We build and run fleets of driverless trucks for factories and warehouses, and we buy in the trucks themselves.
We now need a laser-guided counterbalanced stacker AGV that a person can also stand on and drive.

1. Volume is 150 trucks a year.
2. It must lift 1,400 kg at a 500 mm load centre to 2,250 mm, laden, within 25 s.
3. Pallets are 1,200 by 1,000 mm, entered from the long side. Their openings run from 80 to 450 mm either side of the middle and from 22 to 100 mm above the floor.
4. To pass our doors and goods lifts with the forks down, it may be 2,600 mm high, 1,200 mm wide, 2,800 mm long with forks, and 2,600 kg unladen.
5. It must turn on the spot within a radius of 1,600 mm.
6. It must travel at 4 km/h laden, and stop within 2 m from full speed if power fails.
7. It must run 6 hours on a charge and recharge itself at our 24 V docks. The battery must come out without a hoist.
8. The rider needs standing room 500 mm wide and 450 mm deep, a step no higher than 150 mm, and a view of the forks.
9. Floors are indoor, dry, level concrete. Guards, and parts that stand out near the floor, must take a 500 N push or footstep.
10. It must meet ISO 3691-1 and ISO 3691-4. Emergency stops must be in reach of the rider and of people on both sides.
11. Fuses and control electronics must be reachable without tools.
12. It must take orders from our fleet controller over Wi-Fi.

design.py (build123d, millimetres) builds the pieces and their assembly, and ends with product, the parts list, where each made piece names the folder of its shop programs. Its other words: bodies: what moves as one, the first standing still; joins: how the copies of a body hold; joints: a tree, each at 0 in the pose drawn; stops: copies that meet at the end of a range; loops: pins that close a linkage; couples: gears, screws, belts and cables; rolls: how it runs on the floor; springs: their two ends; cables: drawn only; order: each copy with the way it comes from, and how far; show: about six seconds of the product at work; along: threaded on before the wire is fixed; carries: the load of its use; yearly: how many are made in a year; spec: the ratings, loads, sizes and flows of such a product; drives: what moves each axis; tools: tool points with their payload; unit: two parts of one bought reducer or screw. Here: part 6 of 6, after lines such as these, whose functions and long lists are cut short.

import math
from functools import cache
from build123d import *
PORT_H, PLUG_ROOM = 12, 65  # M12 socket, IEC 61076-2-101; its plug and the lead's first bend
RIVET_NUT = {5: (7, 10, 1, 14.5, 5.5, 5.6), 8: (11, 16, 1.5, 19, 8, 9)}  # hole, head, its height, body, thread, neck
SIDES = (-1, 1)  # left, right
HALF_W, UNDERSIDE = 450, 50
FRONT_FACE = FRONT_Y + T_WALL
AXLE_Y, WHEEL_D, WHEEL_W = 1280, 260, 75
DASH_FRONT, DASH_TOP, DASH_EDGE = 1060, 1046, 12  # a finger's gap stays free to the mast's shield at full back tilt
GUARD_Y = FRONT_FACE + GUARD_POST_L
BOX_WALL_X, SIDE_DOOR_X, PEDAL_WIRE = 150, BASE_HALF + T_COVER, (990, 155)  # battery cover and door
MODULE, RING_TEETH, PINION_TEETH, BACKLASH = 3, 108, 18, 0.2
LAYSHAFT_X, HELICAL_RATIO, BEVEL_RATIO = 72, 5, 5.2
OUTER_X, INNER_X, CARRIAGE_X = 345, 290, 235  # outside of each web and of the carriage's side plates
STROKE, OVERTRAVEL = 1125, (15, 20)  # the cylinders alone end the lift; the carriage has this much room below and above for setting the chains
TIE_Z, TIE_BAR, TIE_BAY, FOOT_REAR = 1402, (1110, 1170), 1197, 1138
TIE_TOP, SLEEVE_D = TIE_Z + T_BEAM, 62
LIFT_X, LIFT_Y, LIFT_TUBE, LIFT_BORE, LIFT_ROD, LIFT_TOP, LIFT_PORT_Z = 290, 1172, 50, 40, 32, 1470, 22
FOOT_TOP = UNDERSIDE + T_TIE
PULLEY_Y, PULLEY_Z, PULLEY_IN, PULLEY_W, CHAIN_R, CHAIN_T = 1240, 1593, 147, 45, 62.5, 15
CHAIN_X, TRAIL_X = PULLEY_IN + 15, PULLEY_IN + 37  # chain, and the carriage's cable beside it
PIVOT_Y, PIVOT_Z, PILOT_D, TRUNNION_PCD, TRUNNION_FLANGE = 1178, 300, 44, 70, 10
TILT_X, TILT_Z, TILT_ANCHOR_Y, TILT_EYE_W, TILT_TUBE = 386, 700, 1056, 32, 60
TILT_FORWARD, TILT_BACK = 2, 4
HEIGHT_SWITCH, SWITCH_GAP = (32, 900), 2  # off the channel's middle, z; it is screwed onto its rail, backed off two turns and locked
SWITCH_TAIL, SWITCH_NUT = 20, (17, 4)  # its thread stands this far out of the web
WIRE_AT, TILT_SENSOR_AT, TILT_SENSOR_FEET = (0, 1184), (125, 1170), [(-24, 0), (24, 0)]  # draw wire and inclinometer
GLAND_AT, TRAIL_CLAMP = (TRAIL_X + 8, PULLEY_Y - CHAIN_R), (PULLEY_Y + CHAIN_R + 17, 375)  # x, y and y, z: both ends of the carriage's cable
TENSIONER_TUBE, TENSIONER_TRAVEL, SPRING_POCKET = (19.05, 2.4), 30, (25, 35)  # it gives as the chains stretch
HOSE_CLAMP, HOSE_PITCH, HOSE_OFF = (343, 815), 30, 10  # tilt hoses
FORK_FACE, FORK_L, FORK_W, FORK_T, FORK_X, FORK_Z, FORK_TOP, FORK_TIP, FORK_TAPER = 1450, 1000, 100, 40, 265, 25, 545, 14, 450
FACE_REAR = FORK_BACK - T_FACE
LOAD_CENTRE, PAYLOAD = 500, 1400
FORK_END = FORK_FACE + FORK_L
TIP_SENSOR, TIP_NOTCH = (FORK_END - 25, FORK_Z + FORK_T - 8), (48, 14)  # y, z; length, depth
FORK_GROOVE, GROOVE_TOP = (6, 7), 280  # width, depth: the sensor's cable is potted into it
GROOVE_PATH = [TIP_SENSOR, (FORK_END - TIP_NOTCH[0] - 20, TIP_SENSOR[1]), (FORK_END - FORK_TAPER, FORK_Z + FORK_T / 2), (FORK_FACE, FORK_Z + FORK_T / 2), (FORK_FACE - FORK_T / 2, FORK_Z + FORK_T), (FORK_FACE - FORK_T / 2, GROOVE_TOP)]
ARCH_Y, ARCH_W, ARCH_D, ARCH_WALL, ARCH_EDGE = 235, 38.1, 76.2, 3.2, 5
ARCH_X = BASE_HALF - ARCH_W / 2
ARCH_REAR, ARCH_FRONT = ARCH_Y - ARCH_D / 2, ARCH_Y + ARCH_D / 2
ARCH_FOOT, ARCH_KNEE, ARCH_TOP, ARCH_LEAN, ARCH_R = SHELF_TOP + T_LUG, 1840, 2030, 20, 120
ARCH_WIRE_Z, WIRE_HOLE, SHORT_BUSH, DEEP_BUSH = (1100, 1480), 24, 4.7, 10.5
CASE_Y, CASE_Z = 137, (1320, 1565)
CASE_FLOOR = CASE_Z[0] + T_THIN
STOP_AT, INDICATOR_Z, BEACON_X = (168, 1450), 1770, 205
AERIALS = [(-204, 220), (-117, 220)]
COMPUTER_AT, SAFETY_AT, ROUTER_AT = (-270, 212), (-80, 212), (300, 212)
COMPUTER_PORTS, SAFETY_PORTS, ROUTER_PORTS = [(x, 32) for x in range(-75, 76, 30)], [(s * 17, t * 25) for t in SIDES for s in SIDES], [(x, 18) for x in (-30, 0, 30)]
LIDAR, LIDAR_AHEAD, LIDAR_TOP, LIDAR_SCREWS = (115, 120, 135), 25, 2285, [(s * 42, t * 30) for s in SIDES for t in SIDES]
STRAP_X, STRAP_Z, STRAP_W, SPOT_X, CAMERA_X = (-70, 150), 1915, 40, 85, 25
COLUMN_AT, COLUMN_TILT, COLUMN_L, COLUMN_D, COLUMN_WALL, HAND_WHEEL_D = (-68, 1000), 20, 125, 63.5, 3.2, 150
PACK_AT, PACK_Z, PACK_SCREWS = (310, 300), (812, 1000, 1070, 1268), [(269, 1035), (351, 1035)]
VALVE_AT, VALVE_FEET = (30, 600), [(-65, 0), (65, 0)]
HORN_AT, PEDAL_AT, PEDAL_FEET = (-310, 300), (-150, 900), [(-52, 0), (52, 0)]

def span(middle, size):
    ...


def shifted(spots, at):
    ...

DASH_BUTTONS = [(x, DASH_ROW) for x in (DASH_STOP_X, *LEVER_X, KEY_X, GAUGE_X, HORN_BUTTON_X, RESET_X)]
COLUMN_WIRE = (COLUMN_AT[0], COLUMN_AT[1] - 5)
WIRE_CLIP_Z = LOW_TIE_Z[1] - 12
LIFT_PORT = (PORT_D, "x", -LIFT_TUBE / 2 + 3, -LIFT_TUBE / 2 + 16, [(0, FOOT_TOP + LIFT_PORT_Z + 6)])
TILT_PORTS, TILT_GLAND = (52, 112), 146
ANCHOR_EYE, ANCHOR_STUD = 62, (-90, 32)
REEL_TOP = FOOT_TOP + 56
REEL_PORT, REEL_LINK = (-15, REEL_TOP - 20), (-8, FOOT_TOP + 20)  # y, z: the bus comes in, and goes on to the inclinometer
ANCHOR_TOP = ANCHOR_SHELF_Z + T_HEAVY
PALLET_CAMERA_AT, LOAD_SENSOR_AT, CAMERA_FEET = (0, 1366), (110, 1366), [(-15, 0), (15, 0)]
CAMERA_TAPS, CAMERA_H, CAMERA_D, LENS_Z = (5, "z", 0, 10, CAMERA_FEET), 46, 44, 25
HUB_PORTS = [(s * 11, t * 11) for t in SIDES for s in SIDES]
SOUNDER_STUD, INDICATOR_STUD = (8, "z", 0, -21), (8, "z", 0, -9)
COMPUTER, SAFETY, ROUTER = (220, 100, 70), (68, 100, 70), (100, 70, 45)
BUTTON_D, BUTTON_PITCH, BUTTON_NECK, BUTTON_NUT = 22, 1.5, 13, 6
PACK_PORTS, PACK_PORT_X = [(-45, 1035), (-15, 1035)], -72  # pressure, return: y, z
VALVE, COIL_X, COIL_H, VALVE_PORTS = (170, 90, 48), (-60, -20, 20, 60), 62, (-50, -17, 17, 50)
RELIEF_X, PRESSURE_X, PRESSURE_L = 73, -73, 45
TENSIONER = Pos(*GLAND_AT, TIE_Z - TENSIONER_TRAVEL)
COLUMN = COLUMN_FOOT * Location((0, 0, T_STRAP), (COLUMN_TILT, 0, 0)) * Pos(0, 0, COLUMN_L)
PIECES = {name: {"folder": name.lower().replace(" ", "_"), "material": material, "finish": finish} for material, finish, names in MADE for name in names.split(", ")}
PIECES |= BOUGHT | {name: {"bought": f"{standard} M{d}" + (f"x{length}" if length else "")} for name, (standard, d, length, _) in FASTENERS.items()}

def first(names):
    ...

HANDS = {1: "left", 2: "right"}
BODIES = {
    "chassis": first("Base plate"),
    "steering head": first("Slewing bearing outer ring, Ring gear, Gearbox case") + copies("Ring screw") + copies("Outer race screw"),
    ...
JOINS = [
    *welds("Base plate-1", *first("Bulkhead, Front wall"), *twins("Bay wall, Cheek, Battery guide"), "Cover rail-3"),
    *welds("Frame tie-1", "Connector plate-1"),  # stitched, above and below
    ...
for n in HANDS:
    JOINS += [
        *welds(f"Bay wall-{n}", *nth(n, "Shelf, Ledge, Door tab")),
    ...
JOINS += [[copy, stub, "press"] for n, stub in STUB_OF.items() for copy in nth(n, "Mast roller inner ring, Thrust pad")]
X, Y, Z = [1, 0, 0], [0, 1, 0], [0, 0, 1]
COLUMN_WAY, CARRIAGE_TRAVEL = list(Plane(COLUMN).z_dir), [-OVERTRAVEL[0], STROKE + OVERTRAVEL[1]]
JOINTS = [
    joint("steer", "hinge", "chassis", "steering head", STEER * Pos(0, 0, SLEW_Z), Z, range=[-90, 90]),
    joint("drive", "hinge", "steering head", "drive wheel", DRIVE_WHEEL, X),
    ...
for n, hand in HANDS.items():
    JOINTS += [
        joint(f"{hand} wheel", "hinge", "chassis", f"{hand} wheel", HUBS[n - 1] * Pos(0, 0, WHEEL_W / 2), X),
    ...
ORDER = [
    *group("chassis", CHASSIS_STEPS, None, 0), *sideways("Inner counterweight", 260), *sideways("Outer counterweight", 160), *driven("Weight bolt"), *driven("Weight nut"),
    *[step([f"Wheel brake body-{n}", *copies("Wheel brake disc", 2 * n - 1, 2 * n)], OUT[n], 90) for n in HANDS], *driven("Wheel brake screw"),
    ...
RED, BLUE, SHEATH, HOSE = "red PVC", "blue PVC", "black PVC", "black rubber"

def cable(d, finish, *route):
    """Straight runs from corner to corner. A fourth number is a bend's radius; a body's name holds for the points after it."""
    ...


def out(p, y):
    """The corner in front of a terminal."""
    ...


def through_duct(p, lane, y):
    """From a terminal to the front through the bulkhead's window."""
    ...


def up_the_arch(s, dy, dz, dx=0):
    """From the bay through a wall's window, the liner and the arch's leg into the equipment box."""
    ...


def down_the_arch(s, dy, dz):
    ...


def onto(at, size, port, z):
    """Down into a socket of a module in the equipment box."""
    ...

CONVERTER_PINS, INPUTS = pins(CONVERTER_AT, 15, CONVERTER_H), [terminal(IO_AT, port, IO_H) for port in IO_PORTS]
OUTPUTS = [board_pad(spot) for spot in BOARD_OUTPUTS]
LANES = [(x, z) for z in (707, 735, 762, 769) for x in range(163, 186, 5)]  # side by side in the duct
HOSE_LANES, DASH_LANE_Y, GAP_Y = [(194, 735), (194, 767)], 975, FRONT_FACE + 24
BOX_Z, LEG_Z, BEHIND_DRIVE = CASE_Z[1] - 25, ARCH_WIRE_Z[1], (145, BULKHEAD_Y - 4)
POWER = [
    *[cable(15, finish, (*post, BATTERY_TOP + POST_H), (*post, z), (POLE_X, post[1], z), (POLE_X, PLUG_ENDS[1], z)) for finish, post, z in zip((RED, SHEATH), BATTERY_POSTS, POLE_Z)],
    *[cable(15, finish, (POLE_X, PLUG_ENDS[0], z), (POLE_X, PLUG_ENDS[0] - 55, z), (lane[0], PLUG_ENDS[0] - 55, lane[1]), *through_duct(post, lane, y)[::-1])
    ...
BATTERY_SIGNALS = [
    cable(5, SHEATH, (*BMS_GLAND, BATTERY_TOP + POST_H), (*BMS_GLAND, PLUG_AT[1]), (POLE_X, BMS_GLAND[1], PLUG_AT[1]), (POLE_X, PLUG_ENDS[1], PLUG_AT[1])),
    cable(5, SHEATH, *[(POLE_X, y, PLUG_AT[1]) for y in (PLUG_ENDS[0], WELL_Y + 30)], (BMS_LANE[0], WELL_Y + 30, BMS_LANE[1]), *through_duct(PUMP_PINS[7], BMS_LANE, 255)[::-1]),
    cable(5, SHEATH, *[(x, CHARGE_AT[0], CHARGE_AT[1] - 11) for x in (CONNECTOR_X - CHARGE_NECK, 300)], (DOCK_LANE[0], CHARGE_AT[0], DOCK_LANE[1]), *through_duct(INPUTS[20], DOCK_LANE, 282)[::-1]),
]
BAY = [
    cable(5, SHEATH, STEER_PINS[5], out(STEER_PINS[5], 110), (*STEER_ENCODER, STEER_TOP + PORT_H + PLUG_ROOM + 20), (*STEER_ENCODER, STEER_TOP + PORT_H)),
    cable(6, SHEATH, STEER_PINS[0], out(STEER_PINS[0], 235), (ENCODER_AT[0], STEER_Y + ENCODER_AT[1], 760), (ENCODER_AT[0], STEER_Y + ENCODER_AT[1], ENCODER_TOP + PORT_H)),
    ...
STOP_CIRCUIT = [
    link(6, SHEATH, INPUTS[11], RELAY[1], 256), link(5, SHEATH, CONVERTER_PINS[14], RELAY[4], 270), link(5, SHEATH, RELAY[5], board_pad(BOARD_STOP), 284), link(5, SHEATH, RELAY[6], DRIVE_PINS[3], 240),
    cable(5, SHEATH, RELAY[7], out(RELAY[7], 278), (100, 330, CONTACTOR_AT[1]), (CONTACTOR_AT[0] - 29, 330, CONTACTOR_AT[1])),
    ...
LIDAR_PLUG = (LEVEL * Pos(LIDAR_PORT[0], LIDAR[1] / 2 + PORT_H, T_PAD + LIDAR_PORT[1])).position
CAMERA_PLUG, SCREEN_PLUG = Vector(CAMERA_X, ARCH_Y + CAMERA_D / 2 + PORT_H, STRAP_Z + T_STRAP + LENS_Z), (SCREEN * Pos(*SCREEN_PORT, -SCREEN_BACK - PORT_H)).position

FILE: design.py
GANTRY = [
    cable(7, SHEATH, CONVERTER_PINS[17], out(CONVERTER_PINS[17], 200), *up_the_arch(-1, -5, -3), *onto(COMPUTER_AT, COMPUTER, COMPUTER_PORTS[0], LEG_Z - 3)),
    cable(7, SHEATH, INPUTS[12], out(INPUTS[12], 200), *up_the_arch(1, -5, -3), *onto(SAFETY_AT, SAFETY, SAFETY_PORTS[3], LEG_Z - 3)),
    cable(4, SHEATH, OUTPUTS[6], out(OUTPUTS[6], 210), *up_the_arch(-1, 5, 3)[:-1], (-ARCH_X, ARCH_Y, INDICATOR_Z), (-HALF_W - INDICATOR_STUD[3], ARCH_Y, INDICATOR_Z)),
    cable(4, SHEATH, OUTPUTS[7], out(OUTPUTS[7], 240), *up_the_arch(1, 5, 4)[:-1], (ARCH_X, ARCH_Y, INDICATOR_Z), (HALF_W + INDICATOR_STUD[3], ARCH_Y, INDICATOR_Z)),
    cable(4, SHEATH, OUTPUTS[5], out(OUTPUTS[5], 230), *up_the_arch(1, 5, -3)[:-1], *down_the_arch(1, 4, 0)[1::-1], (CAMERA_X + 33, ARCH_Y + 3, ARCH_TOP), (CAMERA_X + 33, ARCH_Y + 3, STRAP_Z + 60),
          (SPOT_X, ARCH_Y + 45, STRAP_Z + 20), (SPOT_X, ARCH_Y + 45, STRAP_Z - 20), (SPOT_X, ARCH_Y + 15, STRAP_Z - 20)),
    cable(6, SHEATH, LIDAR_PLUG, LIDAR_PLUG + (0, PLUG_ROOM, 0), (0, LIDAR_PLUG.Y + PLUG_ROOM, ARCH_TOP), (0, ARCH_Y + 4, ARCH_TOP), *down_the_arch(-1, 4, 4), *onto(COMPUTER_AT, COMPUTER, COMPUTER_PORTS[1], LEG_Z + 4)),
    cable(5, SHEATH, CAMERA_PLUG, CAMERA_PLUG + (0, PLUG_ROOM, 0), CAMERA_PLUG + (0, PLUG_ROOM, 40), (CAMERA_X + 27, ARCH_Y - 3, CAMERA_PLUG.Z + 40), (CAMERA_X + 27, ARCH_Y - 3, ARCH_TOP), *down_the_arch(1, 3, -6),
          *onto(ROUTER_AT, ROUTER, ROUTER_PORTS[2], LEG_Z - 6)),
    cable(4, SHEATH, (BEACON_X, ARCH_REAR - RIVET_NUT[8][2] - SOUNDER_STUD[3], ARCH_TOP), (BEACON_X, ARCH_Y + 7, ARCH_TOP), *down_the_arch(1, 7, 0), *onto(COMPUTER_AT, COMPUTER, COMPUTER_PORTS[5], LEG_Z)),
    *[cable(4, SHEATH, (s * (HALF_W - 47), *STOP_AT), (s * 350, *STOP_AT), (s * 290, 195, BOX_Z - 20), *onto(SAFETY_AT, SAFETY, port, BOX_Z - 20)) for s, port in zip(SIDES, SAFETY_PORTS)],
    cable(6, SHEATH, SCREEN_PLUG, SCREEN_PLUG + (0, PLUG_ROOM, 0), (0, SCREEN_PLUG.Y + PLUG_ROOM + 8, 1490), *onto(COMPUTER_AT, COMPUTER, COMPUTER_PORTS[4], 1490)),
    cable(5, SHEATH, *onto(ROUTER_AT, ROUTER, ROUTER_PORTS[0], 1500)[::-1], *onto(COMPUTER_AT, COMPUTER, COMPUTER_PORTS[3], 1500)),
    cable(5, SHEATH, *onto(SAFETY_AT, SAFETY, SAFETY_PORTS[2], 1510)[::-1], *onto(COMPUTER_AT, COMPUTER, COMPUTER_PORTS[2], 1510)),
    *[cable(3, SHEATH, (*at, CASE_Z[1] - 12), (*at, BOX_Z - 5 * n), *[(ROUTER_AT[0] + 35 - 12 * n, ROUTER_AT[1] - 10, z) for z in (BOX_Z - 5 * n, CASE_FLOOR + ROUTER[2])]) for n, at in enumerate(AERIALS)],
]
DASH_ENDS = [(*DASH_BUTTONS[0], DASH_TOP - 47), *[(*spot, DASH_TOP - BUTTON_NECK) for spot in DASH_BUTTONS[1:]]]
DASH_INPUTS, DASH_LANES = INPUTS[:5] + INPUTS[18:20], LANES[10:15] + LANES[18:]
WELL = [
    *[cable(4, SHEATH, *through_duct(socket, lane, 270), (lane[0], DASH_LANE_Y + 4 * n - 10, lane[1]), (min(end[0], 125 - 2 * n), DASH_LANE_Y + 4 * n - 10, lane[1]),
            (min(end[0], 125 - 2 * n), end[1], 860), (*end[:2], 930), end) for n, (socket, lane, end) in enumerate(zip(DASH_INPUTS, DASH_LANES, DASH_ENDS))],
    cable(4, SHEATH, *through_duct(INPUTS[5], LANES[15], 264), (LANES[15][0], DASH_LANE_Y - 14, LANES[15][1]), (COLUMN_AT[0], DASH_LANE_Y - 14, LANES[15][1]), (*COLUMN_WIRE, 930), (*COLUMN_WIRE, DASH_TOP + 20), (COLUMN * Pos(0, 0, -55)).position),
    cable(4, SHEATH, *through_duct(INPUTS[6], LANES[1], 274), (LANES[1][0], PEDAL_WIRE[0], LANES[1][1]), (LANES[1][0], *PEDAL_WIRE), (PEDAL_AT[0], *PEDAL_WIRE), (PEDAL_AT[0], PEDAL_AT[1] + 42, PEDAL_WIRE[1])),
]


def valve_port(u, v):
    return (VALVE_AT[0] + u, GAP_Y, VALVE_AT[1] - v)


def to_the_front(p, lane, y, gap):
    return [*through_duct(p, lane, y), (lane[0], gap, lane[1])]


LOWER_PORTS = [valve_port(u, VALVE[1] / 2 + 16) for u in VALVE_PORTS]
LEFT_PORTS, FEED_PORTS = [[valve_port(s * (VALVE[0] / 2 + 16), v) for v in (-24, 24)] for s in SIDES]
TILT_FITTINGS = [(TILT_ANCHOR_Y + y, TILT_Z + TILT_TUBE / 2 + 14) for y in TILT_PORTS]
HOSE_Y, HOSE_Z = FRONT_FACE + HOSE_OFF, span(HOSE_CLAMP[1], HOSE_PITCH)
BURST_X, BURST_Z = LIFT_X + LIFT_PORT[2] - 36, LIFT_PORT[4][0][1]
HOSES = [
    *[cable(13, HOSE, (PACK_AT[0] + PACK_PORT_X, PACK_AT[1] + y, z), (lane[0], PACK_AT[1] + y, z), (lane[0], PACK_AT[1] + y, lane[1]), (lane[0], gap, lane[1]), (lane[0] + swing, GAP_Y, port[2]), port)
      for (y, z), lane, gap, swing, port in zip(PACK_PORTS, HOSE_LANES, (GAP_Y, GAP_Y + 20), (0, 35), FEED_PORTS)],
    *[cable(13, HOSE, port, (*port[:2], PIVOT_Z - 30), (s * 185, LIFT_Y - 25, PIVOT_Z - 50), "outer mast", (s * 185, LIFT_Y, BURST_Z), (s * BURST_X, LIFT_Y, BURST_Z)) for s, port in zip(SIDES, LOWER_PORTS)],
    *[cable(10, HOSE, port, (-x, GAP_Y, port[2]), (-x, HOSE_Y, high), (-TILT_X, HOSE_Y, high), "left tilt barrel", (-TILT_X, y, high), (-TILT_X, y, z)) for port, x, high, (y, z) in zip(LEFT_PORTS, (280, 300), HOSE_Z[::-1], TILT_FITTINGS[::-1])],
    *[cable(10, HOSE, port, (*port[:2], low), (x, GAP_Y, low), (x, HOSE_Y, high), (TILT_X, HOSE_Y, high), "right tilt barrel", (TILT_X, y, high), (TILT_X, y, z))
      for port, low, x, high, (y, z) in zip(LOWER_PORTS[2:], (470, 495), (300, 280), HOSE_Z, TILT_FITTINGS)],
]
CHAIN_FRONT, CHAIN_REAR, CHAIN_TOP = PULLEY_Y + CHAIN_R, PULLEY_Y - CHAIN_R, PULLEY_Z + CHAIN_R
HUB_TOP, FORK_WIRE_X, SHANK_Y = ANCHOR_TOP + CAMERA_H + PORT_H, FORK_X - FORK_W / 2 + FORK_GROOVE[1] - 2, GROOVE_PATH[-1][0]


def over_pulley(x):
    return ["inner mast", (x, CHAIN_REAR, CHAIN_TOP, CHAIN_R), (x, CHAIN_FRONT, CHAIN_TOP, CHAIN_R), "carriage"]


def into_hub(port):
    return [(*shifted([HUB_PORTS[port]], LOAD_SENSOR_AT)[0], z) for z in (HUB_TOP + PLUG_ROOM, HUB_TOP)]


PRESSURE_PLUG = Vector(valve_port(PRESSURE_X, VALVE[1] / 2 + PRESSURE_L + PORT_H))
REEL_IN, REEL_OUT = Vector(-76 - PORT_H, *REEL_PORT) + (*WIRE_AT, 0), Vector(12 + PORT_H, *REEL_LINK) + (*WIRE_AT, 0)
TILT_PLUG, PALLET_PLUG = Vector(*TILT_SENSOR_AT, FOOT_TOP + 30 + PORT_H), Vector(*PALLET_CAMERA_AT, ANCHOR_TOP + LENS_Z) - (0, CAMERA_D / 2 + PORT_H, 0)
TRAIL_LANE, SWITCH_X = (190, 712), OUTER_X + SWITCH_TAIL + PORT_H
MAST = [
    *[cable(CHAIN_T, "blackened steel", "outer mast", (s * CHAIN_X, CHAIN_REAR, TIE_TOP + ANCHOR_EYE), *over_pulley(s * CHAIN_X), (s * CHAIN_X, CHAIN_FRONT, ANCHOR_TOP + ANCHOR_EYE)) for s in SIDES],
    *[cable(4, SHEATH, *to_the_front(OUTPUTS[n], LANES[5 + n], 245 + 5 * n, GAP_Y - 8), (VALVE_AT[0] + x, GAP_Y, 745), valve_port(x, -VALVE[1] / 2 - COIL_H)) for n, x in enumerate(COIL_X)],
    cable(4, SHEATH, *to_the_front(INPUTS[10], LANES[9], 266, GUARD_Y - 5), (160, GUARD_Y - 5, PRESSURE_PLUG.Z - PLUG_ROOM), (PRESSURE_PLUG.X, GUARD_Y - 5, PRESSURE_PLUG.Z - PLUG_ROOM), PRESSURE_PLUG - (0, 0, PLUG_ROOM), PRESSURE_PLUG),
    cable(5, SHEATH, *to_the_front(INPUTS[7], LANES[2], 275, GUARD_Y - 12), (140, GUARD_Y - 12, PIVOT_Z), "outer mast", (REEL_IN.X - PLUG_ROOM, 1140, 200), REEL_IN - (PLUG_ROOM, 0, 0), REEL_IN),
    cable(5, SHEATH, "outer mast", REEL_OUT, REEL_OUT + (PLUG_ROOM, 0, 0), (REEL_OUT.X + PLUG_ROOM, REEL_OUT.Y, TILT_PLUG.Z + PLUG_ROOM), TILT_PLUG + (0, 0, PLUG_ROOM), TILT_PLUG),
    cable(1, "stainless steel", "outer mast", (*WIRE_AT, REEL_TOP - 6), "inner mast", (*WIRE_AT, WIRE_CLIP_Z - 5)),  # draw wire
    *[cable(4, SHEATH, *to_the_front(INPUTS[8 + n], LANES[16 + n], 258 - 5 * n, GUARD_Y - 16), (LANES[16 + n][0], GUARD_Y - 16, 880), (s * 398, GUARD_Y - 16, 880), (s * 398, 1170, 860), "outer mast",
            *[(s * x, AXLE_Y + s * HEIGHT_SWITCH[0], HEIGHT_SWITCH[1] - drop) for x, drop in ((SWITCH_X + PLUG_ROOM, 45), (SWITCH_X + PLUG_ROOM, 0), (SWITCH_X, 0))]) for n, s in enumerate(SIDES)],
    cable(8, SHEATH, *onto(ROUTER_AT, ROUTER, ROUTER_PORTS[1], LEG_Z + 4)[::-1], *up_the_arch(1, -2, 4, 7)[:0:-1], (TRAIL_LANE[0], 203, ARCH_WIRE_Z[0] + 4), (TRAIL_LANE[0], 203, TRAIL_LANE[1]), (TRAIL_LANE[0], 1125, TRAIL_LANE[1]),
          "outer mast", (*GLAND_AT, 900), "tensioner", (*GLAND_AT, TIE_TOP + 45), (TRAIL_X, CHAIN_REAR, TIE_TOP + 90), *over_pulley(TRAIL_X), (TRAIL_X, CHAIN_FRONT, HUB_TOP + PLUG_ROOM + 20), *into_hub(1)),
    cable(5, SHEATH, "carriage", PALLET_PLUG, PALLET_PLUG - (0, PLUG_ROOM, 0), (PALLET_PLUG.X, PALLET_PLUG.Y - PLUG_ROOM, HUB_TOP + PLUG_ROOM), *into_hub(0)),
    *[cable(4, SHEATH, "carriage", (s * FORK_WIRE_X, TIP_SENSOR[0] - 20, TIP_SENSOR[1]), *[(s * FORK_WIRE_X, *corner) for corner in GROOVE_PATH[1:3]], (s * FORK_WIRE_X, SHANK_Y, GROOVE_PATH[3][1], FORK_T / 2),
            (s * FORK_WIRE_X, SHANK_Y, GROOVE_TOP - 5), (s * 150, SHANK_Y, GROOVE_TOP - 5), (s * 150, FACE_REAR - 12, HUB_TOP + PLUG_ROOM), *into_hub(port))
      for s, port in zip(SIDES, (2, 3))],
]
CABLES = POWER + BATTERY_SIGNALS + BAY + STOP_CIRCUIT + GANTRY + WELL + HOSES + MAST

product = {
    "name": "Counterbalanced stacker AGV",
    "yearly": 150,
    "pieces": PIECES,
    "bodies": BODIES,
    "joins": JOINS,
    "joints": JOINTS,
    "stops": [
        *[{"joint": "lift", "at": at, "between": first("Lift cylinder rod, Lift cylinder barrel")} for at in (0, STROKE)],
        *[{"joint": "carriage", "at": at, "between": first(f"Carriage side, {stop}")} for at, stop in zip(CARRIAGE_TRAVEL, ("Carriage stop", "Head plate"))],
        *[{"joint": "tilt", "at": at, "between": first("Tilt cylinder rod, Tilt cylinder barrel")} for at in (-TILT_FORWARD, TILT_BACK)],
        *[{"joint": "tensioner", "at": at, "between": [f"Tensioner washer-{n}", "Mast tie-1"]} for n, at in ((1, 0), (2, TENSIONER_TRAVEL))],
    ],
    "springs": [{"copy": "Tensioner spring-1", "from": ["tensioner", list(TENSIONER.position)], "to": ["outer mast", [*GLAND_AT, TIE_Z + SPRING_POCKET[1]]]}],
    "loops": [{"between": [f"{hand} tilt rod", "outer mast"], "at": [s * TILT_X, AXLE_Y, TILT_Z], "axis": X} for s, hand in zip(SIDES, HANDS.values())],
    "couples": [
        {"follows": "pinion", "drive": "steer", "ratio": -RING_TEETH / PINION_TEETH, "between": first("Steering pinion, Ring gear")},
        {"follows": "encoder gear", "drive": "steer", "ratio": -RING_TEETH / PINION_TEETH, "between": first("Encoder gear, Ring gear")},
        {"follows": "layshaft", "drive": "drive", "ratio": BEVEL_RATIO, "between": first("Gearbox layshaft, Gearbox output"), "unit": True},
        {"follows": "traction rotor", "drive": "layshaft", "ratio": -HELICAL_RATIO, "between": first("Gearbox input, Gearbox layshaft"), "unit": True},
        {"follows": "carriage", "drive": "lift", "ratio": 1, "cable": True},  # two leaf chains pull it, over idler pulleys
    ],
    "rolls": {"along": Y, "wheels": [["drive", "Drive tyre-1"], ["left wheel", "Load tyre-1"], ["right wheel", "Load tyre-2"]], "driven_by": "drive"},
    "drives": [
        {"joint": "drive", "by": first("Traction stator, Traction rotor"), "rated": 180, "peak": 450, "speed": 645, "brake": True, "with": "steer"},  # 7.5 N m x 26 x 0.92
        {"joint": "steer", "by": first("Steering motor, Steering motor shaft"), "rated": 300, "peak": 600, "speed": 60},  # 1.27 N m x 50 x 6 x 0.8
        {"joint": "lift", "by": first("Lift cylinder barrel, Lift cylinder rod"), "rated": 33900, "peak": 38000, "speed": 55, "brake": True},  # two pistons at 150 bar, and at the relief valve's 168, less 10% for seals, chains and rollers; the brake is the holding valve
        {"joint": "tilt", "by": first("Tilt cylinder barrel, Tilt cylinder rod"), "rated": 16000, "peak": 18000, "speed": 2, "brake": True},  # two rod sides, on an arm of 400 mm; the brake is the counterbalance valve
    ],
    "tools": [{"on": "Fork plate-1", "at": [0, FORK_FACE + LOAD_CENTRE, FORK_Z + FORK_T], "payload_kg": PAYLOAD}],
    "carries": [{"on": first("Left fork, Right fork"), "newtons": round(PAYLOAD * 9.81)}],
    "cables": CABLES,
    "order": ORDER,
    "show": [
        {"move": {"steer": 70}, "seconds": 0.7},
        {"move": {"steer": 0}, "seconds": 0.6},
        {"move": {"drive": -400}, "seconds": 1.2},
        {"move": {"lift": 120}, "seconds": 0.5},
        {"move": {"tilt": TILT_BACK}, "seconds": 0.5},
        {"move": {"drive": 0}, "seconds": 1},
        {"move": {"lift": STROKE, "tilt": 0}, "seconds": 2},
    ],
    "spec": {"size": [FORK_END + 74, 1087, LIDAR_TOP], "volts": 24, "run_hours": 6,
             "grams": 2200000},
}
